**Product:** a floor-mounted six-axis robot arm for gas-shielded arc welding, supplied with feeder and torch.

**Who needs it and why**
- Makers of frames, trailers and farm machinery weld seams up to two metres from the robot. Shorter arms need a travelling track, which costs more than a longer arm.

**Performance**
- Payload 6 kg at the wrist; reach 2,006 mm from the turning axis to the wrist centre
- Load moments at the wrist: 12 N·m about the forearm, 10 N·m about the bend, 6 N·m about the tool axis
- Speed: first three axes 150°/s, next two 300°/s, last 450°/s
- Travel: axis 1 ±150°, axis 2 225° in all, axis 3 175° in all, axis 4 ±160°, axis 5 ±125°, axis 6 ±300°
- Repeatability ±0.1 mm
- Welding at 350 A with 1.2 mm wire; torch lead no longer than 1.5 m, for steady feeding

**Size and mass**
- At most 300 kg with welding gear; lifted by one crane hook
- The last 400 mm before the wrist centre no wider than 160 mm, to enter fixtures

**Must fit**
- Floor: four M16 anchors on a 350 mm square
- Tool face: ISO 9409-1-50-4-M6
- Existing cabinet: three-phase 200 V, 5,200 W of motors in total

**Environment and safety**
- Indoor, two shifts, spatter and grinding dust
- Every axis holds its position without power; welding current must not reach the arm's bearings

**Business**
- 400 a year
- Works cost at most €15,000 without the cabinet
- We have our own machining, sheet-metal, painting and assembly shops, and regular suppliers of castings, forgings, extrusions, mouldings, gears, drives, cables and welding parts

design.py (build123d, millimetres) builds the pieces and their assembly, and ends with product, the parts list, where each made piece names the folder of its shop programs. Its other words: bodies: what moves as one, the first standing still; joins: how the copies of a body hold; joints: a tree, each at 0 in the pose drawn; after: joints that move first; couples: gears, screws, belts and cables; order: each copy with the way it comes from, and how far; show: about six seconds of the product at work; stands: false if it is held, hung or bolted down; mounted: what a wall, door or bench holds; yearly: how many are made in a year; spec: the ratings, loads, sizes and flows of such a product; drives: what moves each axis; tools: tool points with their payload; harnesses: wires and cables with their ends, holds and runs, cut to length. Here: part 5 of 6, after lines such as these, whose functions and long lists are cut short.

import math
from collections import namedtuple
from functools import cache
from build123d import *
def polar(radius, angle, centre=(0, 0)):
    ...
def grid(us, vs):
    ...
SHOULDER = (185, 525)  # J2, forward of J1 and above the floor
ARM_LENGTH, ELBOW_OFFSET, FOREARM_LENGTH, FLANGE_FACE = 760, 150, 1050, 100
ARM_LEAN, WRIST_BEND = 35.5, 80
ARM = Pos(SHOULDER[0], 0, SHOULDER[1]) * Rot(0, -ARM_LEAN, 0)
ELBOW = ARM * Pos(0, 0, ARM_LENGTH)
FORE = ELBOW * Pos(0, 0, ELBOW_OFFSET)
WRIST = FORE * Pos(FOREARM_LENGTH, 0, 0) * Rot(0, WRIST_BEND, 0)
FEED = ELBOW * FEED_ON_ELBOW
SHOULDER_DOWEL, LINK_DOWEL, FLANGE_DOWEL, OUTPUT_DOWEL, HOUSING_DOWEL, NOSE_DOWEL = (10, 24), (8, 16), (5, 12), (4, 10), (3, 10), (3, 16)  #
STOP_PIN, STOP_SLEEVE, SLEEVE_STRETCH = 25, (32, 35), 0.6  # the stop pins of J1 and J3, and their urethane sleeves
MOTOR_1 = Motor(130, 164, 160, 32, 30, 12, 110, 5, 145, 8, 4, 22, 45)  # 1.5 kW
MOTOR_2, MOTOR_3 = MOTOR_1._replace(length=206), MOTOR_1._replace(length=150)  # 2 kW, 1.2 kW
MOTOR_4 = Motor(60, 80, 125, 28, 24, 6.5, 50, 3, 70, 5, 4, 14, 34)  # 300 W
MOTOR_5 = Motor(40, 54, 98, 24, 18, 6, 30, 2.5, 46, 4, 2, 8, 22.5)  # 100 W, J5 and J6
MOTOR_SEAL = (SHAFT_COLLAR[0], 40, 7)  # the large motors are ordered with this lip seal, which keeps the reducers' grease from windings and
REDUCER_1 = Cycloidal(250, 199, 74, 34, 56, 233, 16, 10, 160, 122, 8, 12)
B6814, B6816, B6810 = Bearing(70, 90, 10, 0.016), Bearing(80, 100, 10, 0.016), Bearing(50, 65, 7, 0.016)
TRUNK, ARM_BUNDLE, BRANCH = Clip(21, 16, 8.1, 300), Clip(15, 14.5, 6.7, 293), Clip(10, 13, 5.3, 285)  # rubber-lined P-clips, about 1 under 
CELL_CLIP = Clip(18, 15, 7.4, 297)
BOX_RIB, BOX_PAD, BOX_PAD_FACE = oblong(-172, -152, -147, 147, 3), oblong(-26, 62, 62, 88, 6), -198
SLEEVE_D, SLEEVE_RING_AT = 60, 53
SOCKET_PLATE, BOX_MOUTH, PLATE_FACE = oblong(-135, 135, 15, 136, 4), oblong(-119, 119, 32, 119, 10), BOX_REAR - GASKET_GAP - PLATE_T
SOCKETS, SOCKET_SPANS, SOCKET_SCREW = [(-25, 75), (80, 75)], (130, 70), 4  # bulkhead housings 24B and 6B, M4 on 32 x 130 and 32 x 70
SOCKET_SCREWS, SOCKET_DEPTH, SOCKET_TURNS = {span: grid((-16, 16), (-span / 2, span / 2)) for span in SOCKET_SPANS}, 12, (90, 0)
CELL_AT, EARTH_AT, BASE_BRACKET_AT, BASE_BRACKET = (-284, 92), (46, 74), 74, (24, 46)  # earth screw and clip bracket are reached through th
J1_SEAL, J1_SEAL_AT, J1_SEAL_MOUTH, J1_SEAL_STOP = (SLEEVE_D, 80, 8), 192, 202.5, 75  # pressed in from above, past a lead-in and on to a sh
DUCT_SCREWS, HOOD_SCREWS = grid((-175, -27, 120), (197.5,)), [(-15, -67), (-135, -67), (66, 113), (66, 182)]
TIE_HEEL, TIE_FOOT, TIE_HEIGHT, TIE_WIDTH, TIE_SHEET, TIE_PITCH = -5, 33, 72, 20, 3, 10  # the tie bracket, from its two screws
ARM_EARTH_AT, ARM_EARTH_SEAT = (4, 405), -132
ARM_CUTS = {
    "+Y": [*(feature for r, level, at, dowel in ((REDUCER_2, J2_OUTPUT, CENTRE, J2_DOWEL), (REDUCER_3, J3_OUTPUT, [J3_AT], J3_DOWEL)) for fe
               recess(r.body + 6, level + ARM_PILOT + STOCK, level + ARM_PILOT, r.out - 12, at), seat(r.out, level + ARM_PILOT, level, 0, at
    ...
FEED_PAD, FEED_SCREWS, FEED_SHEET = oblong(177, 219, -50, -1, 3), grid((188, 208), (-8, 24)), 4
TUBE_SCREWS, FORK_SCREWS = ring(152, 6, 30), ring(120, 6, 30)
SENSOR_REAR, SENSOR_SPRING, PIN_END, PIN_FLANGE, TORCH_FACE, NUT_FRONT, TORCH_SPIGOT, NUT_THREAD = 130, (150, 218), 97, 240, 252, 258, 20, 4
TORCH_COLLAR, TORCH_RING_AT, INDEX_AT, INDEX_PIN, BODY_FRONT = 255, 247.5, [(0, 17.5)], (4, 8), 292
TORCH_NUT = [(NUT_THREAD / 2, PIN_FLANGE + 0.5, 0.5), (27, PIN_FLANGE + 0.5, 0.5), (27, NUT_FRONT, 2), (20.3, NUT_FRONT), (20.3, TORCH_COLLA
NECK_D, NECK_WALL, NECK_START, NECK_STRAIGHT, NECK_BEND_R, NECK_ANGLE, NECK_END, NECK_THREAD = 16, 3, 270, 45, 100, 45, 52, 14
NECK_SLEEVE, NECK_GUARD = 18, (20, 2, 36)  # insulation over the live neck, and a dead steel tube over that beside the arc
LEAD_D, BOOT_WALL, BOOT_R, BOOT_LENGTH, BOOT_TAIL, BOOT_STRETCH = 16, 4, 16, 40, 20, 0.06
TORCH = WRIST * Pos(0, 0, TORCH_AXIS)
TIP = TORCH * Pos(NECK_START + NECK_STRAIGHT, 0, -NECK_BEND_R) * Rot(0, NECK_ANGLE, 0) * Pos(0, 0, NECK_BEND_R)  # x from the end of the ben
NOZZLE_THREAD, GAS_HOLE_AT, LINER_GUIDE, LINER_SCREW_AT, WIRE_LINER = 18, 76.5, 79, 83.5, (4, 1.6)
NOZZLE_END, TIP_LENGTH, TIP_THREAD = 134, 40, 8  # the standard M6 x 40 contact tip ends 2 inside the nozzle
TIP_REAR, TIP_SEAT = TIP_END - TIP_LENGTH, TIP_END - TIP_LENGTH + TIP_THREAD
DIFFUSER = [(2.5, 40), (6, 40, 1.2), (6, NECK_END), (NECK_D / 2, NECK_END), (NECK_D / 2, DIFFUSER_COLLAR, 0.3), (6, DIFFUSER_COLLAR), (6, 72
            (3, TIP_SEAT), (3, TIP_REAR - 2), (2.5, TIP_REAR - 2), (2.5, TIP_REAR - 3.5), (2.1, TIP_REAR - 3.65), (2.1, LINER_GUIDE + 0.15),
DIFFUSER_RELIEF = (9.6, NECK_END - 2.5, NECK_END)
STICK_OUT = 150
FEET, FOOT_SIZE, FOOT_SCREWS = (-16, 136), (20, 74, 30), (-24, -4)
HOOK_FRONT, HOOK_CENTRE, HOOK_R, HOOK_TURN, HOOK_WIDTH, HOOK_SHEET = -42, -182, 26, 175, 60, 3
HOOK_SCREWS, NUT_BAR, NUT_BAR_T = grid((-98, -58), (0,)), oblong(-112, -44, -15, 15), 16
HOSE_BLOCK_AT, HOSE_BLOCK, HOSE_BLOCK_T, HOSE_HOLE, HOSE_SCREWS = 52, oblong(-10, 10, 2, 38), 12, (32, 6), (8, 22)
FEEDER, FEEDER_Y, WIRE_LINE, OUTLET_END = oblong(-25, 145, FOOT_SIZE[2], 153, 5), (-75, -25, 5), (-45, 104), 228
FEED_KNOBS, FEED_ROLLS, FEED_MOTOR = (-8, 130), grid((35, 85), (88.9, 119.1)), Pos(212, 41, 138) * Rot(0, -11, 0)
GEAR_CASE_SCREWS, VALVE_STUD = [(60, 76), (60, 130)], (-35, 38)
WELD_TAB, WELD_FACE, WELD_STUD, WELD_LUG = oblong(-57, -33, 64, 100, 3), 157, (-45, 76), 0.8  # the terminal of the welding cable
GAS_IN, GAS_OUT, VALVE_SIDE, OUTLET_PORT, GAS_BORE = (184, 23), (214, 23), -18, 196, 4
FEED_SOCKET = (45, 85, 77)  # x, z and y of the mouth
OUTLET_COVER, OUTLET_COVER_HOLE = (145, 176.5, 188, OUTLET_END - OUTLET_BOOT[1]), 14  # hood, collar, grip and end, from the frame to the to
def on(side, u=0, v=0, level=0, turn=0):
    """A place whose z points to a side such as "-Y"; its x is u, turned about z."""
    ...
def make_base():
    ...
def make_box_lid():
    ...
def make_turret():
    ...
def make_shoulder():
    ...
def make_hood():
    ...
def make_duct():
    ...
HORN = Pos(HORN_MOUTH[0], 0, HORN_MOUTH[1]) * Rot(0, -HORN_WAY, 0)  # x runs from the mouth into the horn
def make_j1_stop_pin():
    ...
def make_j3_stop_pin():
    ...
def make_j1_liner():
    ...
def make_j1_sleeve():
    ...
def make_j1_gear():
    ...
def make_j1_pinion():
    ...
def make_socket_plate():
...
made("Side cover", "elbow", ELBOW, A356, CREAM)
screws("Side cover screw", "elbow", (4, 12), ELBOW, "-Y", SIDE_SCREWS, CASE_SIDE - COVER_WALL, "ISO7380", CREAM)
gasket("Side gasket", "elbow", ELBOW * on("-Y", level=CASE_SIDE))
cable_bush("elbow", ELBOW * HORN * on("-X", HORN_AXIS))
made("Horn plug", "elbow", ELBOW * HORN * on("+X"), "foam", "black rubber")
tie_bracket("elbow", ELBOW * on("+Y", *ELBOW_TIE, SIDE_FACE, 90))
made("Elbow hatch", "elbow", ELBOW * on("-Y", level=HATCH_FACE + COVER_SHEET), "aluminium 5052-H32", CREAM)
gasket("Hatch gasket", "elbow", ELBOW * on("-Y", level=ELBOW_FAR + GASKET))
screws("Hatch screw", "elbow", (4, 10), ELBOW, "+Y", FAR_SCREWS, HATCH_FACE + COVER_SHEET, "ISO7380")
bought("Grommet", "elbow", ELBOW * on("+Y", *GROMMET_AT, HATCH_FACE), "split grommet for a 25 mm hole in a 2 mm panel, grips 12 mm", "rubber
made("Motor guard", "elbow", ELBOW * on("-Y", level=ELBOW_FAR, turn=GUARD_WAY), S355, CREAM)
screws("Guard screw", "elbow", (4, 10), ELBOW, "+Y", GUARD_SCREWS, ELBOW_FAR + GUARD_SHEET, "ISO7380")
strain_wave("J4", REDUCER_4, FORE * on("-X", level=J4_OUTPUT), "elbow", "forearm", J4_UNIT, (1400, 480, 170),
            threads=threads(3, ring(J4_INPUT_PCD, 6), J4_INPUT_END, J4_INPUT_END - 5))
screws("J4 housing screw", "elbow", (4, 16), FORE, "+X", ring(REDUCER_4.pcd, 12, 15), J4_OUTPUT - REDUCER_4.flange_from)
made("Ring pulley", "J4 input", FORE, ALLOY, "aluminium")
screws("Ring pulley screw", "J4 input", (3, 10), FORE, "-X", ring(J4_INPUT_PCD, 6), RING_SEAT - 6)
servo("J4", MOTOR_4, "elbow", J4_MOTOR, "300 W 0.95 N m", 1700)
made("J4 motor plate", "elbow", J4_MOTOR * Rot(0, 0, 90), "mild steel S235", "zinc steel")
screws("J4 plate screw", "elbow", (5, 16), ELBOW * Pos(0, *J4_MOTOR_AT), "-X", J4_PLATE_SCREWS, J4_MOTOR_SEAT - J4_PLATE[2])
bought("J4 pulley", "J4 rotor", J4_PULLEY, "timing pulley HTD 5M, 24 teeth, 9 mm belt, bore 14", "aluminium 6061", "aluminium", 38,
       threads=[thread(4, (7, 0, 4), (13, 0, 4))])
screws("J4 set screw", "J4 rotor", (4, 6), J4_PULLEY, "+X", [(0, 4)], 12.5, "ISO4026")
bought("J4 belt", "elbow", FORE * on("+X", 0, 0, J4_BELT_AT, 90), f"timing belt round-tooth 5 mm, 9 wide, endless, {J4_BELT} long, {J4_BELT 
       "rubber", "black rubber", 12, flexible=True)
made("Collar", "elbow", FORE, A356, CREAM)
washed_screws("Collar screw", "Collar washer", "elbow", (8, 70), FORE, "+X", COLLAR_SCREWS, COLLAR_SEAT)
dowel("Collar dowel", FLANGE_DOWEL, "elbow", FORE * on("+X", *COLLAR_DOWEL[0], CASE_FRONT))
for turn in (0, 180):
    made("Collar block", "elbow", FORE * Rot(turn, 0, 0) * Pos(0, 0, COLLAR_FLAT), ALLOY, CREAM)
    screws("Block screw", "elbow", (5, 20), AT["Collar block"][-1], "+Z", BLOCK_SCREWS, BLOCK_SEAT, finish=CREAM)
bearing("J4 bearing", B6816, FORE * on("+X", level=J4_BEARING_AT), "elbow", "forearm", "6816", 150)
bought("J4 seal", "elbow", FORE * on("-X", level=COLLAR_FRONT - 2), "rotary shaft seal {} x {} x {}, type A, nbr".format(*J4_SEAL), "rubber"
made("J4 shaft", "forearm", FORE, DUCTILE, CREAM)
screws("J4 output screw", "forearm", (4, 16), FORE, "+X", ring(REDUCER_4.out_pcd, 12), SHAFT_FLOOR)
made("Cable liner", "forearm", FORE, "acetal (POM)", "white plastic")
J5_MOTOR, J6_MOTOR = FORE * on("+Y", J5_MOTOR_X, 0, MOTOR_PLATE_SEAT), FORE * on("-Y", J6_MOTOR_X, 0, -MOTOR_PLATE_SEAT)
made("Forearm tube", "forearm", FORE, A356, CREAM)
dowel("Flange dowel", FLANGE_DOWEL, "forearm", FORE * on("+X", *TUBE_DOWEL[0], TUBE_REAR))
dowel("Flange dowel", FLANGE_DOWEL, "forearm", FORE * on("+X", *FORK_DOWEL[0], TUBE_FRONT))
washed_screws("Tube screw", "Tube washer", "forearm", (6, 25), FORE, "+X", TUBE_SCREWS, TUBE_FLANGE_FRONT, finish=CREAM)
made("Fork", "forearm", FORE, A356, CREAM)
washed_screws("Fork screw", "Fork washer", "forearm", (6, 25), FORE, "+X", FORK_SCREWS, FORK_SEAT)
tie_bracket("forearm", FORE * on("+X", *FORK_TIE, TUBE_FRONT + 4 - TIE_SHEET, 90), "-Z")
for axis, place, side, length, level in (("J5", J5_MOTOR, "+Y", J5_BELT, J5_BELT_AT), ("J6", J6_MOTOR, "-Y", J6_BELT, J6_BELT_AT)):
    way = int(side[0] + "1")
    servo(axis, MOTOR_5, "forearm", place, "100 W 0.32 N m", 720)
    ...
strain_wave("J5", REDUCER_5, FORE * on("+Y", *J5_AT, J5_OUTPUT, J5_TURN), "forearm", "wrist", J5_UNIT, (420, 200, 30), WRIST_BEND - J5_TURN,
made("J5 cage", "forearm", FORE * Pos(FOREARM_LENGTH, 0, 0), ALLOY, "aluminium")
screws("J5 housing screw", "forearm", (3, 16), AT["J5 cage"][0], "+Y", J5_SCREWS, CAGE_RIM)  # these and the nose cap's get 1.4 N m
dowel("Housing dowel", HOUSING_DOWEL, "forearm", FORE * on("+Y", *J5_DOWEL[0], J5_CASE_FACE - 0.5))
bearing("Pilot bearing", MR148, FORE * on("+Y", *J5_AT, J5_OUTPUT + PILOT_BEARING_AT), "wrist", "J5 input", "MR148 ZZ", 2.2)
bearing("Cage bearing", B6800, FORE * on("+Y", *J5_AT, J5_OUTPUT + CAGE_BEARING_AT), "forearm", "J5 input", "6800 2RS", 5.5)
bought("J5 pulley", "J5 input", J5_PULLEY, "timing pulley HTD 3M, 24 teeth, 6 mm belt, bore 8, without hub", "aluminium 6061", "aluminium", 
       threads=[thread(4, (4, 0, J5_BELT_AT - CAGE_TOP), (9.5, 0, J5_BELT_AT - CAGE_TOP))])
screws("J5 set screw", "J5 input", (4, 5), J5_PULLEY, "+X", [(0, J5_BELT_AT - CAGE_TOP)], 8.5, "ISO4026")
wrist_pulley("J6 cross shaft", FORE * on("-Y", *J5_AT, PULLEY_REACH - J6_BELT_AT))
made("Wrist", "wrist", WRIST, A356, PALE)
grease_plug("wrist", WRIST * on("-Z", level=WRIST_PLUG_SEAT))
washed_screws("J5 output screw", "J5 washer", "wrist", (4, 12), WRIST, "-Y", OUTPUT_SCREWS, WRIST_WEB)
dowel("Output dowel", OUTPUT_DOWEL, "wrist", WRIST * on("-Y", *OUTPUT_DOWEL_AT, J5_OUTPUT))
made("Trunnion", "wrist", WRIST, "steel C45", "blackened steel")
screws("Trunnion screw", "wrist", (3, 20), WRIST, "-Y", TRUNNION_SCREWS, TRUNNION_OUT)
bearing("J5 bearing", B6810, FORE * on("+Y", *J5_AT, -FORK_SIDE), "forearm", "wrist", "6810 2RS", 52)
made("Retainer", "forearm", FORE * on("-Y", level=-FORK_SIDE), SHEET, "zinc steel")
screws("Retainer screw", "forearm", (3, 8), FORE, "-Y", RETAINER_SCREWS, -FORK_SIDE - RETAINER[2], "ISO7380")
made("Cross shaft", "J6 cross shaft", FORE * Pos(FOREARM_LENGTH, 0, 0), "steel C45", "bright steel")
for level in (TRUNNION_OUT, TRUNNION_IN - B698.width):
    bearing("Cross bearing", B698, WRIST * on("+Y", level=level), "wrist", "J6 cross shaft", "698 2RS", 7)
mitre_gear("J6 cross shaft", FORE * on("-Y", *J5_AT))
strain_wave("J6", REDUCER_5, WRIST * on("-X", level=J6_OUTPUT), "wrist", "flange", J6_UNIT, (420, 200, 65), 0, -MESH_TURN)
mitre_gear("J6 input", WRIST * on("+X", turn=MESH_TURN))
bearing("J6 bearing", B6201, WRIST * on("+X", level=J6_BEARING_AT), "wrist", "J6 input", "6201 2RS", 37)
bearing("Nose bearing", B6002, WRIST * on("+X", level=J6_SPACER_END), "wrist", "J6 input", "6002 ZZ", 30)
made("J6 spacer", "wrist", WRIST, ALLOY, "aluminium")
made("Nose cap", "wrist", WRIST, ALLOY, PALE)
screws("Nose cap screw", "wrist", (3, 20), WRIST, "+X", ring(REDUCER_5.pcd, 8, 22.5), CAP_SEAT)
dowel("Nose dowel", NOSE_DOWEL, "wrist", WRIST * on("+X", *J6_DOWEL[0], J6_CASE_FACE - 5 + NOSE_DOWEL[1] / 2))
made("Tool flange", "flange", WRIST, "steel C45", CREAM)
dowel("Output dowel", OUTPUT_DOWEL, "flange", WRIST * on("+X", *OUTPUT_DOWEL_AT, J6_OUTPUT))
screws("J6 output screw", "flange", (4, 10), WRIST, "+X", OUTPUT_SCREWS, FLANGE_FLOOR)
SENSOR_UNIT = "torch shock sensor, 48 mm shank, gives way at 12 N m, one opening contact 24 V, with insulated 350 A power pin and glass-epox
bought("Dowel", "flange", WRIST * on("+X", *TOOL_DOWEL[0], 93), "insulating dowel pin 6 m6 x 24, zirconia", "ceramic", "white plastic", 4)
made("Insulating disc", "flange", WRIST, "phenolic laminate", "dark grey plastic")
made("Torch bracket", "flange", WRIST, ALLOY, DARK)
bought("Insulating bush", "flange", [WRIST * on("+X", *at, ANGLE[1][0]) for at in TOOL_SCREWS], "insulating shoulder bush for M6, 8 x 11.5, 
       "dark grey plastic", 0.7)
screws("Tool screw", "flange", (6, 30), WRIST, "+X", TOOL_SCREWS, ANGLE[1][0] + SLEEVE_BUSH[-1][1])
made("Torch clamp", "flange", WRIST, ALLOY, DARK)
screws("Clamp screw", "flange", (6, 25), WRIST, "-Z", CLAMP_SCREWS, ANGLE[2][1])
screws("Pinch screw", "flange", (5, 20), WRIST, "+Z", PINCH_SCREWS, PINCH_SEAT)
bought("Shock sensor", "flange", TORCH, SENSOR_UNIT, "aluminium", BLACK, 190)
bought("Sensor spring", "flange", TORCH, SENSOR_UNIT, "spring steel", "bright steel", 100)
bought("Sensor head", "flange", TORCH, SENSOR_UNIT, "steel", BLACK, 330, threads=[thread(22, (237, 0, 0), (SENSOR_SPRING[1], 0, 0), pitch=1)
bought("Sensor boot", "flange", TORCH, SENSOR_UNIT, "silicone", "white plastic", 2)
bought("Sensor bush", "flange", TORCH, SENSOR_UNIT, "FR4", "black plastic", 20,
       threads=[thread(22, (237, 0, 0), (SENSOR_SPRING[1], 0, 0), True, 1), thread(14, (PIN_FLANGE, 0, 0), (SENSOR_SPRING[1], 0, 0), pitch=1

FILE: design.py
bought("Power pin", "flange", TORCH, SENSOR_UNIT, "brass", "brass", 310,
       threads=[thread(14, (PIN_FLANGE, 0, 0), (SENSOR_SPRING[1], 0, 0), True, 1), thread(NUT_THREAD, (PIN_FLANGE, 0, 0), (TORCH_FACE, 0, 0), True, 1.5)])
bought("Torch nut", "flange", TORCH, SENSOR_UNIT, "FR4", "black plastic", 18, threads=[thread(NUT_THREAD, (TORCH_NUT[0][1], 0, 0), (TORCH_COLLAR, 0, 0), pitch=1.5)])
dowel("Index pin", INDEX_PIN, "flange", TORCH * on("+X", *INDEX_AT[0], TORCH_COLLAR - 0.5 - INDEX_PIN[1] / 2))
made("Torch body", "flange", TORCH, "brass C360", "brass")
made("Body shell", "flange", [TORCH, TORCH * Rot(180, 0, 0)], "phenolic laminate", "#8c7a1e plastic")
bought("Torch O-ring", "flange", TORCH * on("+X", level=TORCH_RING_AT), "O-ring 16.5 x 2, FKM 75", "rubber FKM", "black rubber", 0.3)
made("Torch neck", "flange", TORCH, "copper", "copper",
     threads=[thread(12, *((TORCH.inverse() * TIP * Pos(s, 0, 0)).position for s in (NECK_END, NECK_END - NECK_THREAD)))])
bought("Neck sleeve", "flange", TORCH, f"glass-silicone insulating sleeve {NECK_SLEEVE} x {NECK_D}, 157 long, 7 kV, 260 C", "silicone", "#5c5c60 plastic", 14, flexible=True)
made("Neck guard", "flange", TIP, "stainless steel 304", "grey steel")
bought("Nozzle insulator", "flange", TIP, "nozzle insulator for a 350 A torch, mica-silicone in a brass shell, 500 C, M12x1 inside and M18x1 outside", "ceramic", "brass", 16,
       threads=[thread(NOZZLE_THREAD, (72, 0, 0), (63, 0, 0), True), thread(12, (58, 0, 0), (72, 0, 0), pitch=1)])
made("Gas diffuser", "flange", TIP, "brass C360", "brass",
     threads=[thread(12, (DIFFUSER[0][1], 0, 0), (DIFFUSER_RELIEF[1], 0, 0), True), thread(12, (72, 0, 0), (58, 0, 0), True, 1), thread(6, (TIP_SEAT, 0, 0), (TIP_REAR - 2, 0, 0)),
              thread(3, (LINER_SCREW_AT, 0, 5.3), (LINER_SCREW_AT, 0, 2))])
bought("Wire liner", "flange", TORCH, "wound steel torch liner 4 x 1.6, for 1.2 mm wire", "spring steel", "bright steel", 28, flexible=True)
screws("Liner set screw", "flange", (3, 3), TIP, "+Z", [(LINER_SCREW_AT, 0)], 5, "ISO4026")
bought("Contact tip", "flange", TIP, f"welding contact tip M6 x {TIP_LENGTH}, for 1.2 mm wire", "copper", "copper", 15, threads=[thread(6, (TIP_REAR, 0, 0), (TIP_SEAT, 0, 0), True)])
made("Gas nozzle", "flange", TIP, "copper", "nickel", threads=[thread(NOZZLE_THREAD, (63.5, 0, 0), (74, 0, 0))])

# ---- wire feeder
FEEDER_UNIT = "four-roll wire feeder 24 V 60 W with gas valve, brass thread inserts"
made("Feeder bracket", "elbow", FEED, S355, CREAM)
screws("Bracket screw", "elbow", (8, 20), FEED, "+Z", FEED_SCREWS)
made("Cable hook", "elbow", FEED * Pos(0, 0, -FEED_SHEET), S355, CREAM)
made("Nut bar", "elbow", FEED * Pos(0, 0, -FEED_SHEET - HOOK_SHEET), ALLOY, CREAM)
screws("Hook screw", "elbow", (6, 20), FEED, "+Z", HOOK_SCREWS, 0, "ISO7380")
made("Hose block", "elbow", FEED * Pos(HOSE_BLOCK_AT, 0, 0), "acetal (POM)", "#d9d3a0 plastic")
screws("Hose block screw", "elbow", (4, 12), AT["Hose block"][0], "-Z", grid((0,), HOSE_SCREWS), -FEED_SHEET, "ISO7380")
made("Feeder foot", "elbow", [FEED * Pos(x, 0, 0) for x in FEET], "acetal (POM)", "#d9d3a0 plastic")
screws("Feeder screw", "elbow", (6, 45), FEED, "-Z", grid(FEET, FOOT_SCREWS), -FEED_SHEET)
bought("Feeder frame", "elbow", FEED, FEEDER_UNIT, "PA6-GF30", "#b9b5bd plastic", 900,
       threads=[*threads(6, grid(FEET, FOOT_SCREWS), FOOT_SIZE[2], FOOT_SIZE[2] + 13), *threads(6, grid(FEED_KNOBS, WIRE_LINE[:1]), 153, 141),
                thread(12, (-25, *WIRE_LINE), (-11, *WIRE_LINE)), thread(12, (145, *WIRE_LINE), (131, *WIRE_LINE)), thread(8, (145, *VALVE_STUD), (135, *VALVE_STUD))])
bought("Feeder lid", "elbow", FEED, FEEDER_UNIT, "PC", "#9a9a9a plastic", 100)
bought("Feeder motor", "elbow", FEED, FEEDER_UNIT, "steel", BLACK, 2200,
       threads=[thread(5, (x, FEEDER_Y[2], z), (x, FEEDER_Y[2] + 12, z)) for x, z in GEAR_CASE_SCREWS])
screws("Gear case screw", "elbow", (5, 40), FEED, "-Y", GEAR_CASE_SCREWS, FEEDER_Y[1] - 3)
bought("Feed rolls", "elbow", FEED, FEEDER_UNIT, "steel", "bright steel", 420)
for end, knob_x in zip(("Rear", "Front"), FEED_KNOBS):
    bought(f"{end} pressure knob", "elbow", FEED * Pos(knob_x, WIRE_LINE[0], 0), FEEDER_UNIT, "PA6", "black plastic", 25,
           threads=[thread(6, (0, 0, 153), (0, 0, 143), True)])
bought("Wire inlet", "elbow", FEED * on("+X", *WIRE_LINE), FEEDER_UNIT, "steel", "blackened steel", 160, threads=[thread(12, (0, 0, -25), (0, 0, -11), True)])
bought("Wire outlet", "elbow", FEED, FEEDER_UNIT, "brass", "brass", 270,
       threads=[thread(12, (145, *WIRE_LINE), (131, *WIRE_LINE), True), thread(10, (WELD_FACE, *WELD_STUD), (WELD_FACE - 11, *WELD_STUD))])
screws("Terminal screw", "elbow", (10, 12), FEED, "+X", [WELD_STUD], WELD_FACE + WELD_LUG, finish="zinc steel")
bought("Terminal boot", "elbow", FEED, "insulating boot for an M10 cable lug, 50 mm2", "rubber EPDM", "#b9b5bd plastic", 18)
bought("Outlet cover", "elbow", FEED, f"insulating cover for the feeder's outlet, moulded to drawing, with a {OUTLET_COVER_HOLE} mm hole for the gas hose", "rubber EPDM", "black rubber", 17)
for end, body, place in (("Outlet", "elbow", FEED * on("+X", *WIRE_LINE, OUTLET_END)), ("Torch", "flange", TORCH * on("-X", level=PIN_END))):
    bought(f"{end} boot", body, place, f"{end.lower()} socket of a 350 A torch lead, in an insulating boot for conduit 20", "rubber EPDM", "black rubber", 75)
bought("Gas valve", "elbow", FEED, FEEDER_UNIT, "brass", CREAM, 220, threads=[thread(8, (145, *VALVE_STUD), (137, *VALVE_STUD), True)])


# ================================================================ order of assembly
def way(frame, *direction):
    """A direction of a frame, in the product."""
    return [round(v, 6) for v in (frame * Pos(*direction)).position - frame.position]


def point(frame, *at):
    return [round(v, 3) for v in (frame * Pos(*at)).position]


def copies(*names):
    return [copy for name in names for copy in ([f"{name}-{k + 1}" for k in range(len(AT[name]))] if name in AT else [name])]


def put(names, direction, travel):
    return {"put": copies(*names.split(", ")), "from": direction, "travel": travel}


def drive(name, *numbers, travel=None):
    """Screws and other small pieces go in along their own axis."""
    numbers = numbers or range(1, len(AT[name]) + 1)
    return {"put": [f"{name}-{k}" for k in numbers], "from": way(AT[name][numbers[0] - 1], 0, 0, 1), "travel": travel or SCREWS[name][2] + 2}


def group(name, first, *steps):
    return {"group": name, "steps": [{"put": copies(*first.split(", "))}, *steps]}


def motor(j):
    return f"{j} motor, {j} rotor, {j} brake, {j} encoder" + (f", {j} oil seal" if f"{j} oil seal" in AT else "")


def rings(name, k=1):
    return f"{name} outer ring-{k}, {name} inner ring-{k}"


def stretched(name):
    return {"put": [name], "in_place": "threaded"}


def keyed(j, k):
    return [stretched(f"Motor O-ring-{k}"), put(f"Motor key-{k}", way(AT[f"{j} rotor"][0], 1, 0, 0), 80)]


def plugged(*numbers):
    return [step for k in numbers for step in (drive("Plug washer", k, travel=20), drive("Grease plug", k, travel=20))]


def clipped(name, *numbers):
    return [step for k in numbers for step in (put(f"{name} band-{k}, {name} liner-{k}", way(AT[f"{name} band"][k - 1], 0, 0, 1), 40), drive(f"{name} screw", k))]


def tied(k):
    return [drive("Tie bracket", k, travel=40), drive("Tie bracket screw", 2 * k - 1, 2 * k)]


def reach(name, k, aside, clear=2):
    """A screw that comes in from the side and is then driven along its axis."""
    return {"put": [f"{name}-{k}"], "path": [way(AT[name][k - 1], 0, 0, SCREWS[name][2] + clear), aside]}


UP, DOWN, NEAR, FAR, BACK = [0, 0, 1], [0, 0, -1], [0, -1, 0], [0, 1, 0], [-1, 0, 0]
OUT, IN, TOOL_OUT, TOOL_IN = way(FORE, 1, 0, 0), way(FORE, -1, 0, 0), way(WRIST, 1, 0, 0), way(WRIST, -1, 0, 0)
FEED_UP, FEED_DOWN, TIP_OUT = way(FEED, 0, 0, 1), way(FEED, 0, 0, -1), way(TIP, 1, 0, 0)
# Clip and earth screws are only started at their steps, and are tightened once the harness lies in them
ORDER = [
    {"put": ["Base-1"]}, group("sleeve", "J1 sleeve", stretched("Sleeve O-ring-1")), put("@sleeve", UP, 130), put("J1 liner", UP, 170), drive("Earth screw", 1),
    group("base clip", "Base bracket", *clipped("Base clip", 1)), {"put": ["@base clip"], "path": [[-60, 0, 0], [0, 0, 20], [-120, 0, 0]]}, drive("Base bracket screw"),
    # The centre gear and the wave generators come loose with their reducers; each stands on the press's anvil to take its bearing
    group("J1 input", "J1 centre gear", put("J1 gear", UP, 50), drive("J1 gear screw"), put(rings("J1 bearing"), UP, 20), put(rings("J1 bearing", 2), DOWN, 20)),
    group("J1 drive", "J1 reducer case, J1 reducer carrier", stretched("J1 case O-ring-1"), put("J1 carrier O-ring", DOWN, 10), drive("Link dowel", 1, travel=12),
          put("@J1 input", UP, 30), put("Turret", UP, 90), drive("J1 case screw")),
    put("@J1 drive", UP, 160), drive("J1 carrier screw"), put("J1 seal", UP, 20), drive("Shoulder dowel", travel=20), put("Shoulder", UP, 100), drive("Shoulder screw"),
    group("J1 servo", motor("J1"), *keyed("J1", 1), put("J1 pinion", DOWN, 50), put("Pinion washer", DOWN, 10), drive("Pinion screw")),
    put("@J1 servo", UP, 90), drive("J1 motor screw"), *clipped("Harness clip", 1), *clipped("Branch clip", 1),
    group("trunk clip", "Table bracket", *clipped("Trunk clip", 1)), put("@trunk clip", UP, 20), drive("Table bracket screw"), drive("Stop buffer", 1, travel=20),
    drive("Stop buffer", 2, travel=20), group("J1 stop", "J1 stop pin", put("Stop sleeve-1", DOWN, 40)), put("@J1 stop", UP, 130), drive("Stop pin screw"),
    group("J2 reducer", "J2 reducer case, J2 reducer carrier", stretched("J2 case O-ring-1"), put("J2 carrier O-ring", NEAR, 10), drive("Link dowel", 2, travel=12)),
    put("@J2 reducer", NEAR, 90), drive("J2 case screw"),
    group("J2 servo", motor("J2"), *keyed("J2", 2), put("J2 input gear", NEAR, 50), drive("J2 draw screw")),
    put("@J2 servo", FAR, 150), drive("J2 motor screw"), group("lower arm", "Lower arm", put("J3 stop pin", FAR, 70), drive("J3 stop screw"), put("Stop sleeve-2", FAR, 40)),
    put("@lower arm", NEAR, 130), drive("J2 washer", travel=30), drive("J2 carrier screw"),
    drive("Stop buffer", 3, travel=20), *clipped("Harness clip", 2, 3, 4, 5), drive("Earth screw", 2),
    group("J3 reducer", "J3 reducer case, J3 reducer carrier", stretched("J3 case O-ring-1"), put("J3 carrier O-ring", NEAR, 10), drive("Link dowel", 3, travel=12)),
    group("J3 servo", motor("J3"), *keyed("J3", 3), put("J3 input gear", NEAR, 50), drive("J3 draw screw")),
    group("J4 reducer", "J4 reducer housing, J4 reducer output, J4 wave generator", put("Ring pulley", IN, 15), drive("Ring pulley screw")),
    group("J4 servo", motor("J4"), put("J4 motor plate", OUT, 45), drive("J4 motor screw"), put("J4 pulley", OUT, 30), drive("J4 set screw")),
    group("elbow", "Elbow", drive("Collar dowel", travel=10), put("@J3 reducer", NEAR, 170), drive("J3 case screw"), put("@J3 servo", FAR, 120), drive("J3 motor screw"),
          put("@J4 reducer", OUT, 70), drive("J4 housing screw"), put("@J4 servo", IN, 90), stretched("J4 belt-1"), drive("J4 plate screw")),
    put("@elbow", FAR, 40), drive("J3 washer", travel=30), drive("J3 carrier screw"), *plugged(*range(1, 6)),
    drive("Drain washer", travel=20), drive("Drain plug", travel=20),
    put("J2 cap, J3 cap", NEAR, 50), drive("Cap screw"),
    drive("Standoff", travel=10), put("Encoder board", UP, 20), drive("Board screw"),
    put("Motor guard", FAR, 170), drive("Guard screw"),
    group("feeder mount", "Feeder bracket", put("Cable hook", FEED_DOWN, 10), put("Nut bar", FEED_DOWN, 10), drive("Hook screw"), put("Feeder foot", FEED_UP, 10),
          put("Hose block", FEED_UP, 10), drive("Hose block screw"),
          put("Feeder frame, Rear pressure knob, Front pressure knob, Wire inlet, Wire outlet, Gas valve", FEED_UP, 30), drive("Feeder screw"), drive("Terminal screw")),
    put("@feeder mount", FEED_UP, 110), drive("Bracket screw"),  # the feeder's motor covers two of these, and comes after them
    put("Feeder motor", FAR, 20), put("Feed rolls", NEAR, 60), drive("Gear case screw"), put("Feeder lid", NEAR, 20),
    # The J4 bearing is pressed by its inner ring through the collar's open rear; the collar's screws are tightened last, through the shaft's flange
    group("collar", "Collar", put("J4 seal", OUT, 20), *(step for k in (1, 2) for step in (drive("Collar block", k, travel=15), drive("Block screw", 2 * k - 1, 2 * k)))),
    group("J4 shaft", "J4 shaft", drive("Flange dowel", 1, travel=10), put("@collar", IN, 100), put(rings("J4 bearing"), IN, 100), put("Cable liner", OUT, 190)),
    put("@J4 shaft", OUT, 100), drive("J4 output screw"), drive("Collar washer", travel=70), drive("Collar screw", travel=135),
    group("tube", "Forearm tube", drive("Flange dowel", 2, travel=10)), put("@tube", OUT, 20), drive("Tube washer", travel=20), drive("Tube screw"),
    group("J5 input", "J5 wave generator", put(rings("Cage bearing"), FAR, 20)),
    group("J5 reducer", "J5 reducer housing, J5 reducer output", drive("Output dowel", 1, travel=10), put(rings("Pilot bearing"), FAR, 25), put("@J5 input", FAR, 25),
          put("J5 cage", FAR, 25), put("J5 pulley", FAR, 15), drive("J5 set screw")),
    group("cross shaft", "Cross shaft", put(rings("Cross bearing", 2), FAR, 25), put("Mitre gear-1", FAR, 20), drive("Gear set screw", 1)),
    group("bevel cartridge", "Trunnion", put("@cross shaft", FAR, 50), put(rings("Cross bearing"), NEAR, 25), put("Wrist pulley-3", NEAR, 20), drive("Pulley set screw", 3)),
    group("J6 input", "J6 wave generator", put(rings("Nose bearing"), TOOL_IN, 50), put("J6 spacer", TOOL_IN, 40),
          put(rings("J6 bearing"), TOOL_IN, 25), put("Mitre gear-2", TOOL_IN, 20), drive("Gear set screw", 2)),
    group("J6 reducer", "J6 reducer housing, J6 reducer output", drive("Output dowel", 2, travel=10),  # the anvil backs the output through the housing's empty bore
          put("@J6 input", TOOL_IN, 45)),
    *(group(f"{j} servo", motor(j), put(f"Wrist motor plate-{k}", side, 30), drive(f"{j} motor screw"), put(f"Wrist pulley-{k}", side, 20),
            drive("Pulley set screw", k)) for j, k, side in (("J5", 1, FAR), ("J6", 2, NEAR))),
    group("wrist body", "Wrist", *plugged(6), drive("Nose dowel", travel=15)),
    group("wrist", "Fork", put("Tie bracket-2", IN, 80), drive("Tie bracket screw", 3, 4), drive("Housing dowel", travel=15), put("@wrist body", TOOL_OUT, 120), put("@J5 reducer", FAR, 35),
          drive("J5 housing screw"), drive("J5 washer", 1, 3, 5, 7, travel=70), drive("J5 washer", 2, 4, 6, travel=70), drive("J5 output screw"),
          put("@bevel cartridge", NEAR, 50), drive("Trunnion screw"), put(rings("J5 bearing"), NEAR, 25),
          put("Retainer", NEAR, 20), drive("Retainer screw"), put("@J6 reducer", TOOL_OUT, 65), put("Nose cap", TOOL_OUT, 25), drive("Nose cap screw"),
          put("Tool flange", TOOL_OUT, 10), drive("J6 output screw"),
          *({"put": [f"@{j} servo"], "path": [way(place, 0, 0, 12), way(place, 0, -5, 0), way(place, 0, 0, 100)]} for j, place in (("J5", J5_MOTOR), ("J6", J6_MOTOR))),
          stretched("J5 belt-1"), stretched("J6 belt-1"), drive("Wrist plate screw", 1, 2, 3, 4), drive("Wrist plate screw", 5, 6, 7, 8)),
    put("@wrist", OUT, 20), *(put(f"Fork washer-{k + 1}", side, 30) for k, side in enumerate((FAR, way(FORE, 0, 0, 1), NEAR, NEAR, way(FORE, 0, 0, -1), FAR))),
    *(reach("Fork screw", k + 1, way(FORE, 0, *at)) for k, at in enumerate(FORK_SCREWS)),
    group("socket plate", "Socket plate", put("Power socket, Signal socket", BACK, 20), drive("Socket screw")), put("Socket gasket", BACK, 20),
    put("@socket plate", BACK, 20), drive("Socket plate screw"),
    group("battery", "Battery clip band, Battery clip liner", put("Battery", BACK, 40)), put("@battery", UP, 20), drive("Battery clip screw"),
    group("side cover", "Side cover", *tied(1)), put("Side gasket", NEAR, 80), put("@side cover", NEAR, 80), drive("Side cover screw"),
    put("Horn plug", way(ELBOW * HORN, -1, 0, 0), 15), drive("Cable bush", 2, travel=15), put("Hatch gasket", FAR, 10), put("Elbow hatch", FAR, 10), drive("Hatch screw"), put("Grommet", FAR, 10),

    put("Hood", UP, 200), *(reach("Hood screw", k + 1, [0, math.copysign(200, y), 0]) for k, (x, y) in enumerate(HOOD_SCREWS)),
    put("Duct", NEAR, 170), drive("Duct screw"), drive("Cable bush", 1, travel=15),
    drive("Slot plate", travel=10), drive("Slot bar", travel=10), drive("Slot screw"),
    put("Arm cover", NEAR, 10), drive("Arm cover screw"), put("Lid gasket", UP, 50), put("Box lid", UP, 50), *(reach("Lid screw", k, [-130, 0, 0], 10) for k in range(1, 5)),
    put("Fork gasket-1", FAR, 25), put("Fork cover-1", FAR, 25), drive("Fork cover screw", *range(1, 7)),
    put("Fork gasket-2", NEAR, 25), put("Fork cover-2", NEAR, 25), drive("Fork cover screw", *range(7, 13)),
    put("Dowel", TOOL_OUT, 10), put("Insulating disc", TOOL_OUT, 25),
    group("torch mount", "Torch bracket", put("Torch clamp", way(WRIST, 0, 0, 1), 10), drive("Clamp screw")), put("@torch mount", TOOL_OUT, 20),
    drive("Insulating bush", travel=15), drive("Tool screw"),
    group("sensor", "Shock sensor, Sensor spring, Sensor head, Sensor boot, Sensor bush, Power pin", drive("Index pin", travel=10)), put("@sensor", TOOL_OUT, 110), drive("Pinch screw"),
    group("neck", "Torch body", put("Torch neck", TOOL_OUT, 30)),
    group("torch", "@neck", stretched("Neck sleeve-1"), put("Body shell-1", FAR, 25), put("Body shell-2", NEAR, 25), stretched("Torch O-ring-1"),
          {"put": ["Torch nut-1"], "path": [way(TORCH, 82, 0, 0), way(TORCH, 42, 0, -17), way(TIP, 110, 0, 0)]},
          put("Neck guard", TIP_OUT, 55), put("Gas diffuser", TIP_OUT, 30), put("Nozzle insulator", TIP_OUT, 75)),
    put("@torch", TOOL_OUT, 25), stretched("Wire liner-1"), put("Contact tip", TIP_OUT, 12), drive("Liner set screw"),
    put("Gas nozzle", TIP_OUT, 80), put("Terminal boot", way(FEED, 1, 0, 0), 24), put("Outlet cover", way(FEED, 1, 0, 0), 85), drive("Outlet boot", travel=25), drive("Torch boot", travel=35)]


# ================================================================ motion
def hinge(name, carrier, moves, place, span=None):
    joint = {"name": name, "type": "hinge", "on": carrier, "moves": moves, "at": point(place, 0, 0, 0), "axis": way(place, 0, 0, 1)}
    return joint | {"range": list(span)} if span else joint


def geared(follows, joint, ratio, follower, driver):
    return {"follows": follows, "drive": joint, "ratio": ratio, "between": [follower, driver], "unit": True}


def belted(follows, joint, follower, driver, belt):
    return {"follows": follows, "drive": joint, "between": [follower, driver], "belt": belt}


def servo_drive(j, rated, peak, speed):
    return {"joint": j, "by": [f"{j} motor-1", f"{j} rotor-1"], "rated": rated, "peak": peak, "speed": speed, "brake": True}


def over_seam(x, y, z):
    """Joint values that hold the nozzle upright with the wire's end at this point."""
    wire = (TIP * Pos(STICK_OUT, 0, 0)).position - WRIST.position
    reach, rise = math.hypot(x, y) - wire.X - SHOULDER[0], z - wire.Z - SHOULDER[1]
    span, upper = math.hypot(reach, rise), math.hypot(FOREARM_LENGTH, ELBOW_OFFSET)
    shoulder = math.atan2(reach, rise) - math.acos((ARM_LENGTH ** 2 + span ** 2 - upper ** 2) / (2 * ARM_LENGTH * span))
    elbow = math.acos((ARM_LENGTH ** 2 + upper ** 2 - span ** 2) / (2 * ARM_LENGTH * upper))
    j2, j3 = math.degrees(shoulder) + ARM_LEAN, 90 + math.degrees(math.atan2(ELBOW_OFFSET, FOREARM_LENGTH) - elbow)
    return {"J1": round(math.degrees(math.atan2(y, x)), 1), "J2": round(j2, 1), "J3": round(j3, 1), "J4": 0, "J5": round(-j2 - j3, 1), "J6": 0}


# ================================================================ wiring
# The controller and the welding supply stand in cabinets of their own, with their breakers and fuses; the harness ends at the two sockets of the connector box.
#   200 V, three phases  one servo stage for each motor, 9 / 9.5 / 7 / 2 / 1 / 1 A and up to three times that at peak, by the power socket
#                        (J1 to J3 on its 40 A contacts) to the motor's power plug
#   24 V brakes          one brake driver for each motor, 0.8 A (J1 to J3) and 0.3 A, in the same plugs; without current the brakes close
#   24 V feeder          feed drive 2.5 A and gas valve 0.3 A, by the power socket to the feeder's plug
#   5 V encoders         0.5 A by the signal socket to the encoder board, and on in a thin quad, beside each serial pair in its own screen;
#                        each screen has a pin, and is earthed by the board's standoffs and carried on by the signal socket
#   3.6 V backup         the cell in the connector box, by the encoder board to all six encoders
#   shielding gas        by a hose over the hook to the gas valve, on to a plastic fitting in the feeder's outlet, and by the torch lead to the diffuser
#   welding current      350 A by a cable over the hook to the terminal of the feeder's outlet, and by the torch lead to the power pin, torch body, neck, diffuser and tip;
#                        the feeder's frame and feet, and the torch's disc, bushes and ceramic dowel keep it out of the arm's bearings
#   stop circuit         stop buttons, gate and enabling switch open the cabinet's two contactors; so does the shock sensor, by the torch lead and the feeder's plug
#   earth                from the power socket to each motor, and from its two first-make terminals to an earth screw on a bare boss in the base and in the lower arm
MOTOR_WIRING = [(J1_MOTOR, MOTOR_1, "M23 6", "M12 8", 14, 9), (J2_MOTOR, MOTOR_2, "M23 6", "M12 8", 14, 9.5), (J3_MOTOR, MOTOR_3, "M23 6", "M12 8", 16, 7),
                (J4_MOTOR, MOTOR_4, "M12 power 6", "M12 8", 22, 2), (J5_MOTOR, MOTOR_5, "Micro-Fit 2x3", "Micro-Fit 2x4", 24, 1),
                (J6_MOTOR, MOTOR_5, "Micro-Fit 2x3", "Micro-Fit 2x4", 24, 1)]  # place, motor, power plug, encoder plug, AWG, amps
CORE_COLOURS = ("red", "black", "orange", "brown", "blue", "violet", "green", "yellow")
ENDS, WIRES, CABLES = {}, [], []


def encoder_nets(axis):
    return "+5V", "GND", "VBAT", "GND", f"SD{axis}+", f"SD{axis}-", "SCREEN"


def signal_nets(lead):
    return "+5V", "GND", *(net for axis in range(3 * lead + 1, 3 * lead + 4) for net in encoder_nets(axis)[4:6]), "SCREEN"


def plug(copy, kind, place, **more):
    return {"on": copy, "by": kind, "at": point(place, 0, 0, 0), "out": way(place, 0, 0, 1), "row": way(place, 0, 1, 0), **more}


def contact(socket):
    """The next free contact of the power or signal socket."""
    end = ENDS[socket]
    row, column = divmod(len(end["pins"]), 4)
    pin, across = str(len(end["pins"]) + 1), 7 * (column - 1.5)
    end["pins"][pin] = point(Pos(*end["at"]), 0, *((8 * (row - 4.5), across) if socket == "power" else (across, 7 * (2 - row))))
    return pin


def from_socket(socket, net, to, size, amps):
    WIRES.append([net, f"{socket}.{contact(socket)}", to, size, amps])


def cable(kind, d, start, end, nets, far_pins, amps, first=1):
    """Its cores start at this pin; pins 1 and 2 carry the supply, and a screen ends in a drain wire."""
    CABLES.append({"kind": f"{kind}, twisted pairs", "d": d, "from": start, "to": end,
                   "cores": [[net, str(pin), str(far), "screen" if net == "SCREEN" else CORE_COLOURS[pin - 1], amps * (pin < 3)]
                             for pin, (net, far) in enumerate(zip(nets, far_pins), first)]})


def held(copy, place, how="by"):
    return {how: copy, "at": point(place, 0, 0, 0), "along": way(place, 0, 0, 1)}


def in_clip(name, k, clip):
    return held(f"{name} liner-{k}", AT[f"{name} liner"][k - 1] * on("+Y", 0, clip_height(clip)))


def end_on(copy, kind, place, **more):
    return {"on": copy, "by": kind, "at": point(place, 0, 0, 0), "out": way(place, 0, 0, 1), **more}


def pair_lead(name, start, end, via, nets=("SHOCK1", "SHOCK2"), amps=0.01):
    return {"name": name, "ends": {key: end_on(copy, "lead", place) for key, (copy, place) in (("fitting", start), ("unit", end))},
            "runs": [{"via": ["fitting", *via, "unit"], "cover": "sleeve"}],
            "wires": [[net, f"fitting.{pin}", f"unit.{pin}", "AWG26 flex black", amps] for pin, net in enumerate(nets, 1)]}


def supply_line(name, kind, d, start, via, lies, **holds):
    """From the feeder round its far side into the hook; from there it hangs free to the welding supply."""
    x, z = polar(HOOK_R - d / 2, lies, (HOOK_CENTRE, -HOOK_SHEET - HOOK_R))
    hook = AT["Cable hook"][0]
    return {"name": name, "after": "Gas nozzle-1", "ends": {"feeder": start, "supply": {"by": "open", "body": "elbow", "at": point(hook, x, -HOOK_WIDTH / 2 - 10, z), "out": FAR}},
            "holds": {"hook": held("Cable hook-1", hook * on("-Y", x, z), "tie"), **holds}, "runs": [["feeder", *via, "hook", HOOK_WIDTH / 2 + 10, "supply"]],
            "cables": [{"kind": kind, "d": d, "from": "feeder", "to": "supply"}]}


def on_tongue(k, bundle):
    return held(f"Tie bracket-{k}", AT["Tie bracket"][k - 1] * Pos(TIE_FOOT + bundle / 2, 0, TIE_HEIGHT - 12), "tie")


for name, at in zip(("power", "signal"), SOCKETS):
    ENDS[name] = {"on": f"{name.title()} socket-1", "by": "ferrule", "at": [PLATE_FACE + SOCKET_DEPTH, *at], "out": [1, 0, 0], "pins": {}}
for axis, (place, size, power_plug, encoder_plug, gauge, amps) in enumerate(MOTOR_WIRING, 1):
    ENDS[f"motor{axis}"] = plug(f"J{axis} {'encoder' if axis < 4 else 'brake'}-1", power_plug, place * socket_place(size, 0), keyed="axis marker")
    ENDS[f"encoder{axis}"] = plug(f"J{axis} {'encoder' if axis < 5 else 'brake'}-1", encoder_plug, place * socket_place(size, 1), keyed="axis marker")
    ENDS[f"board{axis}"] = {"board": "Encoder board-1", "ref": f"J{axis}", "keyed": "axis marker"}
    for pin, (net, colour) in enumerate((("U", "red"), ("V", "white"), ("W", "black")), 1):
        from_socket("power", f"{net}{axis}", f"motor{axis}.{pin}", f"AWG{gauge} flex {colour}", amps)
    from_socket("power", "PE", f"motor{axis}.4", f"AWG{gauge} flex green-yellow", 0)
    cable("4x0.08 torsion robot cable", 3, f"board{axis}", f"encoder{axis}", encoder_nets(axis)[:4], range(1, 5), 0.08)
    cable("2x0.08 screened torsion robot cable", 3, f"board{axis}", f"encoder{axis}", encoder_nets(axis)[4:], range(5, 8), 0, 5)
for axis, (*_, gauge, amps) in enumerate(MOTOR_WIRING, 1):
    for pin, (pole, colour) in enumerate((("+", "yellow"), ("-", "blue")), 5):
        from_socket("power", f"BRAKE{axis}{pole}", f"motor{axis}.{pin}", f"AWG{max(gauge, 22)} flex {colour}", 0.8 if axis < 4 else 0.3)
for lead in (0, 1):
    ENDS[f"board{lead + 7}"] = {"board": "Encoder board-1", "ref": f"J{lead + 7}", "keyed": "marker"}
    cable("8x0.14 screened cable", 4.8, f"board{lead + 7}", "signal", signal_nets(lead), [contact("signal") for _ in signal_nets(lead)], 0.25)
ENDS |= {"feeder": plug("Feeder motor-1", "M17 6", FEED * on("+Y", *FEED_SOCKET)), "board9": {"board": "Encoder board-1", "ref": "J9"},
         "earth": {"on": "Earth screw-1", "by": "ring M5", "at": [BOX_PAD_FACE, *EARTH_AT], "out": UP, "row": BACK},
         "bond": {"on": "Earth screw-2", "by": "ring M5", "at": point(ARM * on("-Y", *ARM_EARTH_AT, ARM_EARTH_SEAT), 0, 0, 0), "out": way(ARM, 0, 0, -1), "row": NEAR}}
for pin, (socket, net, size, amps) in enumerate((("power", "FEED+", "AWG20 flex red", 2.5), ("power", "FEED-", "AWG20 flex black", 2.5),
                                                 ("power", "GAS+", "AWG24 flex orange", 0.3), ("power", "GAS-", "AWG24 flex brown", 0.3),
                                                 ("signal", "SHOCK1", "AWG24 flex grey", 0.01), ("signal", "SHOCK2", "AWG24 flex violet", 0.01)), 1):
    from_socket(socket, net, f"feeder.{pin}", size, amps)
for pin, y, to, size in (("PE1", 48, "earth.1", "AWG14 green-yellow"), ("PE2", -48, "bond.1", "AWG16 flex green-yellow")):
    ENDS["power"]["pins"][pin] = point(Pos(*ENDS["power"]["at"]), 0, y, 0)
    WIRES.append(["PE", f"power.{pin}", to, size, 0])
HOLDS = {"base": in_clip("Base clip", 1, TRUNK), "table": in_clip("Trunk clip", 1, TRUNK), "branch": in_clip("Branch clip", 1, BRANCH),
         **{f"clip{k}": in_clip("Harness clip", k, ARM_BUNDLE) for k in range(1, 6)},
         "duct": held("Cable bush-1", AT["Cable bush"][0] * Pos(0, 0, -3)), "horn": held("Cable bush-2", AT["Cable bush"][1] * Pos(0, 0, -3)),
         "elbow": on_tongue(1, 19) | {"after": "Side cover screw-1"},  # tied through the open hatch
         "hatch": held("Grommet-1", AT["Grommet"][0] * Pos(0, 0, 1)),
         "fork": on_tongue(2, 12) | {"after": "Tie bracket-2"}}  # its tie is looped on the bench, and drawn tight as the wrist is offered up

RUNS = [{"via": ["power", 190, [-250, -25, 85], [-222, -5, 42], "base"], "cover": "ties"}, ["power", 175, [-255, 15, 105], [-215, 42, 120], "earth"],
        ["signal", 220, [-225, 20, 38], "base"], *([f"board{axis}", 215 if axis < 5 else 205, [-262, -55, 65], [-215, -14, 36], "base"] for axis in range(1, 7)),
        *([f"board{lead}", 170, "signal"] for lead in (7, 8)),
        # Through J1 the wires lie loose and greased in a braid, inside the liner. The 286 mm on the axis take 595 degrees a metre; the 3 mm cables bear 600 or more
        {"via": ["base", 460, [-105, 0, 27], [-55, 0, 19], [-8, 0, 40], [4, 2, 100], [0, 0, 200], "table"], "cover": "braid"},
        *({"via": ["table", 345, [-28, 0, 372], [-72, -2, 338], [-85, 5, 250], [-115, 40, 226], f"{end}1"], "cover": "sleeve"} for end in ("motor", "encoder")),
        {"via": ["table", 330, [12, 22, 372], [31, 65, 330], [28, 112, 235], [53, 147, 213], "branch"], "cover": "sleeve"},
        *({"via": ["branch", 335, [150, 128, 235], [180, 125, 390], f"{end}2"], "cover": "sleeve"} for end in ("motor", "encoder")),
        {"via": ["table", 365, [-28, -10, 372], [-72, -22, 342], [-95, -55, 268], [-108, -108, 228], [-80, -138, 216], "clip1", 175, [50, -140, 228], "duct",
                 450, [170, -142, 420], [165, -142, 535], "clip2", 146, "clip3", 128, "clip4", 145, "clip5",
                 402, point(ARM, -60, -138, 690), point(ARM, 25, -134, 780), "horn"], "cover": "grey sleeve"},  # the loops outside J2 and J3 keep 30 of slack at their longest span
        ["clip3", 110, "bond"], {"via": ["horn", 135, point(ELBOW, 172, -122, 125), point(ELBOW, 172, -85, 138), "elbow"], "cover": "grey sleeve"},
        {"via": ["elbow", 185, point(ELBOW, 150, 15, 125), point(ELBOW, 100, 52, 122), "hatch"], "cover": "sleeve"},
        *({"via": ["hatch", length, end], "cover": "sleeve"} for length, end in ((115, "motor3"), (130, "encoder3"))),
        *({"via": ["hatch", 200, point(ELBOW, 72, 150, 185), f"{end}4"], "cover": "sleeve"} for end in ("motor", "encoder")),
        {"via": ["hatch", 335, point(ELBOW, 80, 160, 190), point(ELBOW, 40, 175, 340), "feeder"], "cover": "sleeve"},
        {"via": ["elbow", 610, point(FORE, 185, -2, -2), point(FORE, 283, 0, 0), point(FORE, 500, 0, -12), "fork"], "cover": "sleeve"},  # twists with J4
        *(["fork", 180, point(FORE, 760, 0, -8), point(FORE, 825, -12, -32), f"{end}5"] for end in ("motor", "encoder")),
        *(["fork", 105, f"{end}6"] for end in ("motor", "encoder"))]
HARNESSES = [
    {"name": "Arm harness", "after": "Tube screw-1", "ends": {name: end for name, end in ENDS.items() if name != "board9"}, "holds": HOLDS, "runs": RUNS, "wires": WIRES,
     "cables": CABLES},
    {"name": "Battery lead", "after": "Battery clip screw-1",
     "ends": {"cell": {"on": "Battery-1", "by": "lead", "at": point(CELL_PLACE, 0, 25, clip_height(CELL_CLIP)), "out": way(CELL_PLACE, 0, 1, 0)}, "board": ENDS["board9"]},
     "runs": [{"via": ["cell", 100, [-248, 72, 160], [-268, 45, 174], "board"], "cover": "twisted"}],
     "wires": [["CELL", "cell.1", "board.1", "AWG26 red", 0.01], ["GND", "cell.2", "board.2", "AWG26 black", 0.01]]},
    {"name": "Torch lead",
     "ends": {end: end_on(f"{brass}-1", "fitting", AT[boot][0] * Pos(0, 0, BOOT_LENGTH), drawn=f"{boot}-1")
              for end, brass, boot in (("feeder", "Wire outlet", "Outlet boot"), ("torch", "Power pin", "Torch boot"))},
     "runs": [{"via": ["feeder", 1360, point(FORE, 600, 0, 480), point(FORE, 1000, 0, 480), "torch"], "cover": "conduit 20"}],
     "cables": [{"kind": "1x50 torsion robot cable for a torch, with gas channel, wire liner and sensor pair", "d": LEAD_D, "from": "feeder", "to": "torch"}]},
    # The sensor's insulated pair runs on unbroken inside the torch lead; only its two tails, from the lead's fittings, are listed
    pair_lead("Feeder tail", ("Outlet boot-1", FEED * on("+Y", OUTLET_END + BOOT_TAIL, WIRE_LINE[1], WIRE_LINE[0] + BOOT_R)), ("Feeder motor-1", FEED * on("+X", 18, 90, 125)), [155]),
    pair_lead("Sensor tail", ("Torch boot-1", TORCH * on("+Y", PIN_END - BOOT_TAIL, 0, BOOT_R)), ("Shock sensor-1", TORCH * on("-X", 20, 0, SENSOR_REAR)), [72]),
    pair_lead("Valve lead", ("Gas valve-1", FEED * on("+Y", 202, 52, VALVE_SIDE)), ("Feeder motor-1", FEED * on("-Z", 90, 25, 50)),
              [145, point(FEED, 165, 18, 42), point(FEED, 115, 25, 36)], ("GAS+", "GAS-"), 0.3),
    supply_line("Welding cable", "1x50 welding cable", 14.3, end_on("Terminal screw-1", "ring M10", FEED * on("+Y", WELD_FACE, *WELD_STUD[::-1]), row=way(FEED, 1, 0, 0)),
                [570, point(FEED, 162, 40, 68), point(FEED, 90, 105, 42), point(FEED, -60, 115, 5), point(FEED, -170, 85, -38)], 235),
    supply_line("Gas supply", "PU hose 6x4", 6, end_on("Gas valve-1", "fitting", FEED * on("+Y", *GAS_IN, VALVE_SIDE)),
                [185, point(FEED, 165, 42, 20), point(FEED, 120, 48, 12), "block", 320, point(FEED, -10, 50, 6), point(FEED, -170, 75, -20)], 185,
                block=held("Hose block-1", AT["Hose block"][0] * on("+X", *HOSE_HOLE))),
    {"name": "Gas hose",
     "ends": {"valve": end_on("Gas valve-1", "fitting", FEED * on("+Y", *GAS_OUT, VALVE_SIDE)),
              "outlet": end_on("Wire outlet-1", "fitting", FEED * on("+Y", OUTLET_PORT, WIRE_LINE[1], WIRE_LINE[0] + 10))},
     "runs": [["valve", 145, point(FEED, 208, 22, 62), "outlet"]], "cables": [{"kind": "PU hose 6x4", "d": 6, "from": "valve", "to": "outlet"}]}]


def fitted(name, shape=None):
    return [place * (shape or make_screw(*SCREWS[name])) for place in AT[name]]


if __name__ == "__main__":
    assembly = Compound(children=[
        AT["Base"][0] * make_base(),  # Base-1
        AT["Box lid"][0] * make_box_lid(),  # Box lid-1
        AT["Lid gasket"][0] * make_lid_gasket(),  # Lid gasket-1
        *fitted("Lid screw"),  # Lid screw
        AT["Socket plate"][0] * make_socket_plate(),  # Socket plate-1
        AT["Socket gasket"][0] * make_socket_gasket(),  # Socket gasket-1
        *fitted("Socket plate screw"),  # Socket plate screw
        AT["Power socket"][0] * make_socket(SOCKET_SPANS[0]),  # Power socket-1
        AT["Signal socket"][0] * make_socket(SOCKET_SPANS[1]),  # Signal socket-1
        *fitted("Socket screw"),  # Socket screw
        AT["Encoder board"][0] * make_encoder_board(),  # Encoder board-1
        *fitted("Standoff", make_standoff()),  # Standoff
        *fitted("Board screw"),  # Board screw
        AT["Battery"][0] * make_battery(),  # Battery-1
        AT["Battery clip band"][0] * make_clip_band(CELL_CLIP),  # Battery clip band-1
        AT["Battery clip liner"][0] * make_clip_liner(CELL_CLIP),  # Battery clip liner-1
        *fitted("Battery clip screw"),  # Battery clip screw
        AT["Base bracket"][0] * make_base_bracket(),  # Base bracket-1
        *fitted("Base bracket screw"),  # Base bracket screw
        AT["Base clip band"][0] * make_clip_band(TRUNK),  # Base clip band-1
        AT["Base clip liner"][0] * make_clip_liner(TRUNK),  # Base clip liner-1
        *fitted("Base clip screw"),  # Base clip screw
        *fitted("Earth screw"),  # Earth screw
        AT["J1 sleeve"][0] * make_j1_sleeve(),  # J1 sleeve-1
        AT["J1 liner"][0] * make_j1_liner(),  # J1 liner-1
        AT["Sleeve O-ring"][0] * make_o_ring(SLEEVE_D - 1.2),  # Sleeve O-ring-1
        AT["J1 reducer case"][0] * make_reducer_case(REDUCER_1),  # J1 reducer case-1
        AT["J1 reducer carrier"][0] * make_reducer_carrier(REDUCER_1),  # J1 reducer carrier-1
        AT["J1 case O-ring"][0] * make_o_ring(REDUCER_1.body - 1.2),  # J1 case O-ring-1
        AT["J1 carrier O-ring"][0] * make_o_ring(REDUCER_1.out_pcd - 28),  # J1 carrier O-ring-1
        AT["J1 centre gear"][0] * make_centre_gear(),  # J1 centre gear-1
        *fitted("J1 carrier screw"),  # J1 carrier screw
        *fitted("Link dowel", make_dowel(*LINK_DOWEL)),  # Link dowel
        *fitted("J1 case screw"),  # J1 case screw
        AT["J1 gear"][0] * make_j1_gear(),  # J1 gear-1
        *fitted("J1 gear screw"),  # J1 gear screw
        *fitted("J1 bearing outer ring", make_outer_ring(B6814)),  # J1 bearing outer ring
        *fitted("J1 bearing inner ring", make_inner_ring(B6814)),  # J1 bearing inner ring
        AT["J1 seal"][0] * make_shaft_seal(*J1_SEAL),  # J1 seal-1
        AT["J1 motor"][0] * make_motor(MOTOR_1),  # J1 motor-1
        AT["J1 brake"][0] * make_brake(MOTOR_1),  # J1 brake-1
        AT["J1 encoder"][0] * make_encoder(MOTOR_1),  # J1 encoder-1
        AT["J1 rotor"][0] * make_rotor(MOTOR_1),  # J1 rotor-1
        AT["J1 oil seal"][0] * make_shaft_seal(*MOTOR_SEAL),  # J1 oil seal-1
        *fitted("J1 motor screw"),  # J1 motor screw
        *fitted("Motor key", make_key()),  # Motor key
        *fitted("Motor O-ring", make_o_ring(MOTOR_1.pilot - 1.2)),  # Motor O-ring
        AT["J1 pinion"][0] * make_j1_pinion(),  # J1 pinion-1

        AT["Pinion washer"][0] * make_washer(6.4, 30, 2),  # Pinion washer-1
        *fitted("Pinion screw"),  # Pinion screw
        AT["Turret"][0] * make_turret(),  # Turret-1
        AT["Shoulder"][0] * make_shoulder(),  # Shoulder-1
        *fitted("Shoulder screw"),  # Shoulder screw
        *fitted("Shoulder dowel", make_dowel(*SHOULDER_DOWEL)),  # Shoulder dowel
        AT["Hood"][0] * make_hood(),  # Hood-1
        *fitted("Hood screw"),  # Hood screw
        AT["Duct"][0] * make_duct(),  # Duct-1
        *fitted("Duct screw"),  # Duct screw
        *fitted("Cable bush", make_cable_bush(ARM_BUNDLE.d)),  # Cable bush
        AT["Slot plate"][0] * make_slot_plate(),  # Slot plate-1
        AT["Slot bar"][0] * make_slot_bar(),  # Slot bar-1
        *fitted("Slot screw"),  # Slot screw
        AT["Table bracket"][0] * make_table_bracket(),  # Table bracket-1
        *fitted("Table bracket screw"),  # Table bracket screw
        AT["Trunk clip band"][0] * make_clip_band(TRUNK),  # Trunk clip band-1
        AT["Trunk clip liner"][0] * make_clip_liner(TRUNK),  # Trunk clip liner-1
        *fitted("Trunk clip screw"),  # Trunk clip screw
        *fitted("Tie bracket", make_tie_bracket()),  # Tie bracket
        *fitted("Tie bracket screw"),  # Tie bracket screw
        *fitted("Harness clip band", make_clip_band(ARM_BUNDLE)),  # Harness clip band
        *fitted("Harness clip liner", make_clip_liner(ARM_BUNDLE)),  # Harness clip liner
        *fitted("Harness clip screw"),  # Harness clip screw
        AT["Branch clip band"][0] * make_clip_band(BRANCH),  # Branch clip band-1
        AT["Branch clip liner"][0] * make_clip_liner(BRANCH),  # Branch clip liner-1
        *fitted("Branch clip screw"),  # Branch clip screw
        *fitted("Stop buffer", make_buffer()),  # Stop buffer
        AT["J1 stop pin"][0] * make_j1_stop_pin(),  # J1 stop pin-1
        *fitted("Stop pin screw"),  # Stop pin screw
        *fitted("Stop sleeve", make_washer(STOP_PIN - SLEEVE_STRETCH, *STOP_SLEEVE)),  # Stop sleeve
        AT["J3 stop pin"][0] * make_j3_stop_pin(),  # J3 stop pin-1
        *fitted("J3 stop screw"),  # J3 stop screw
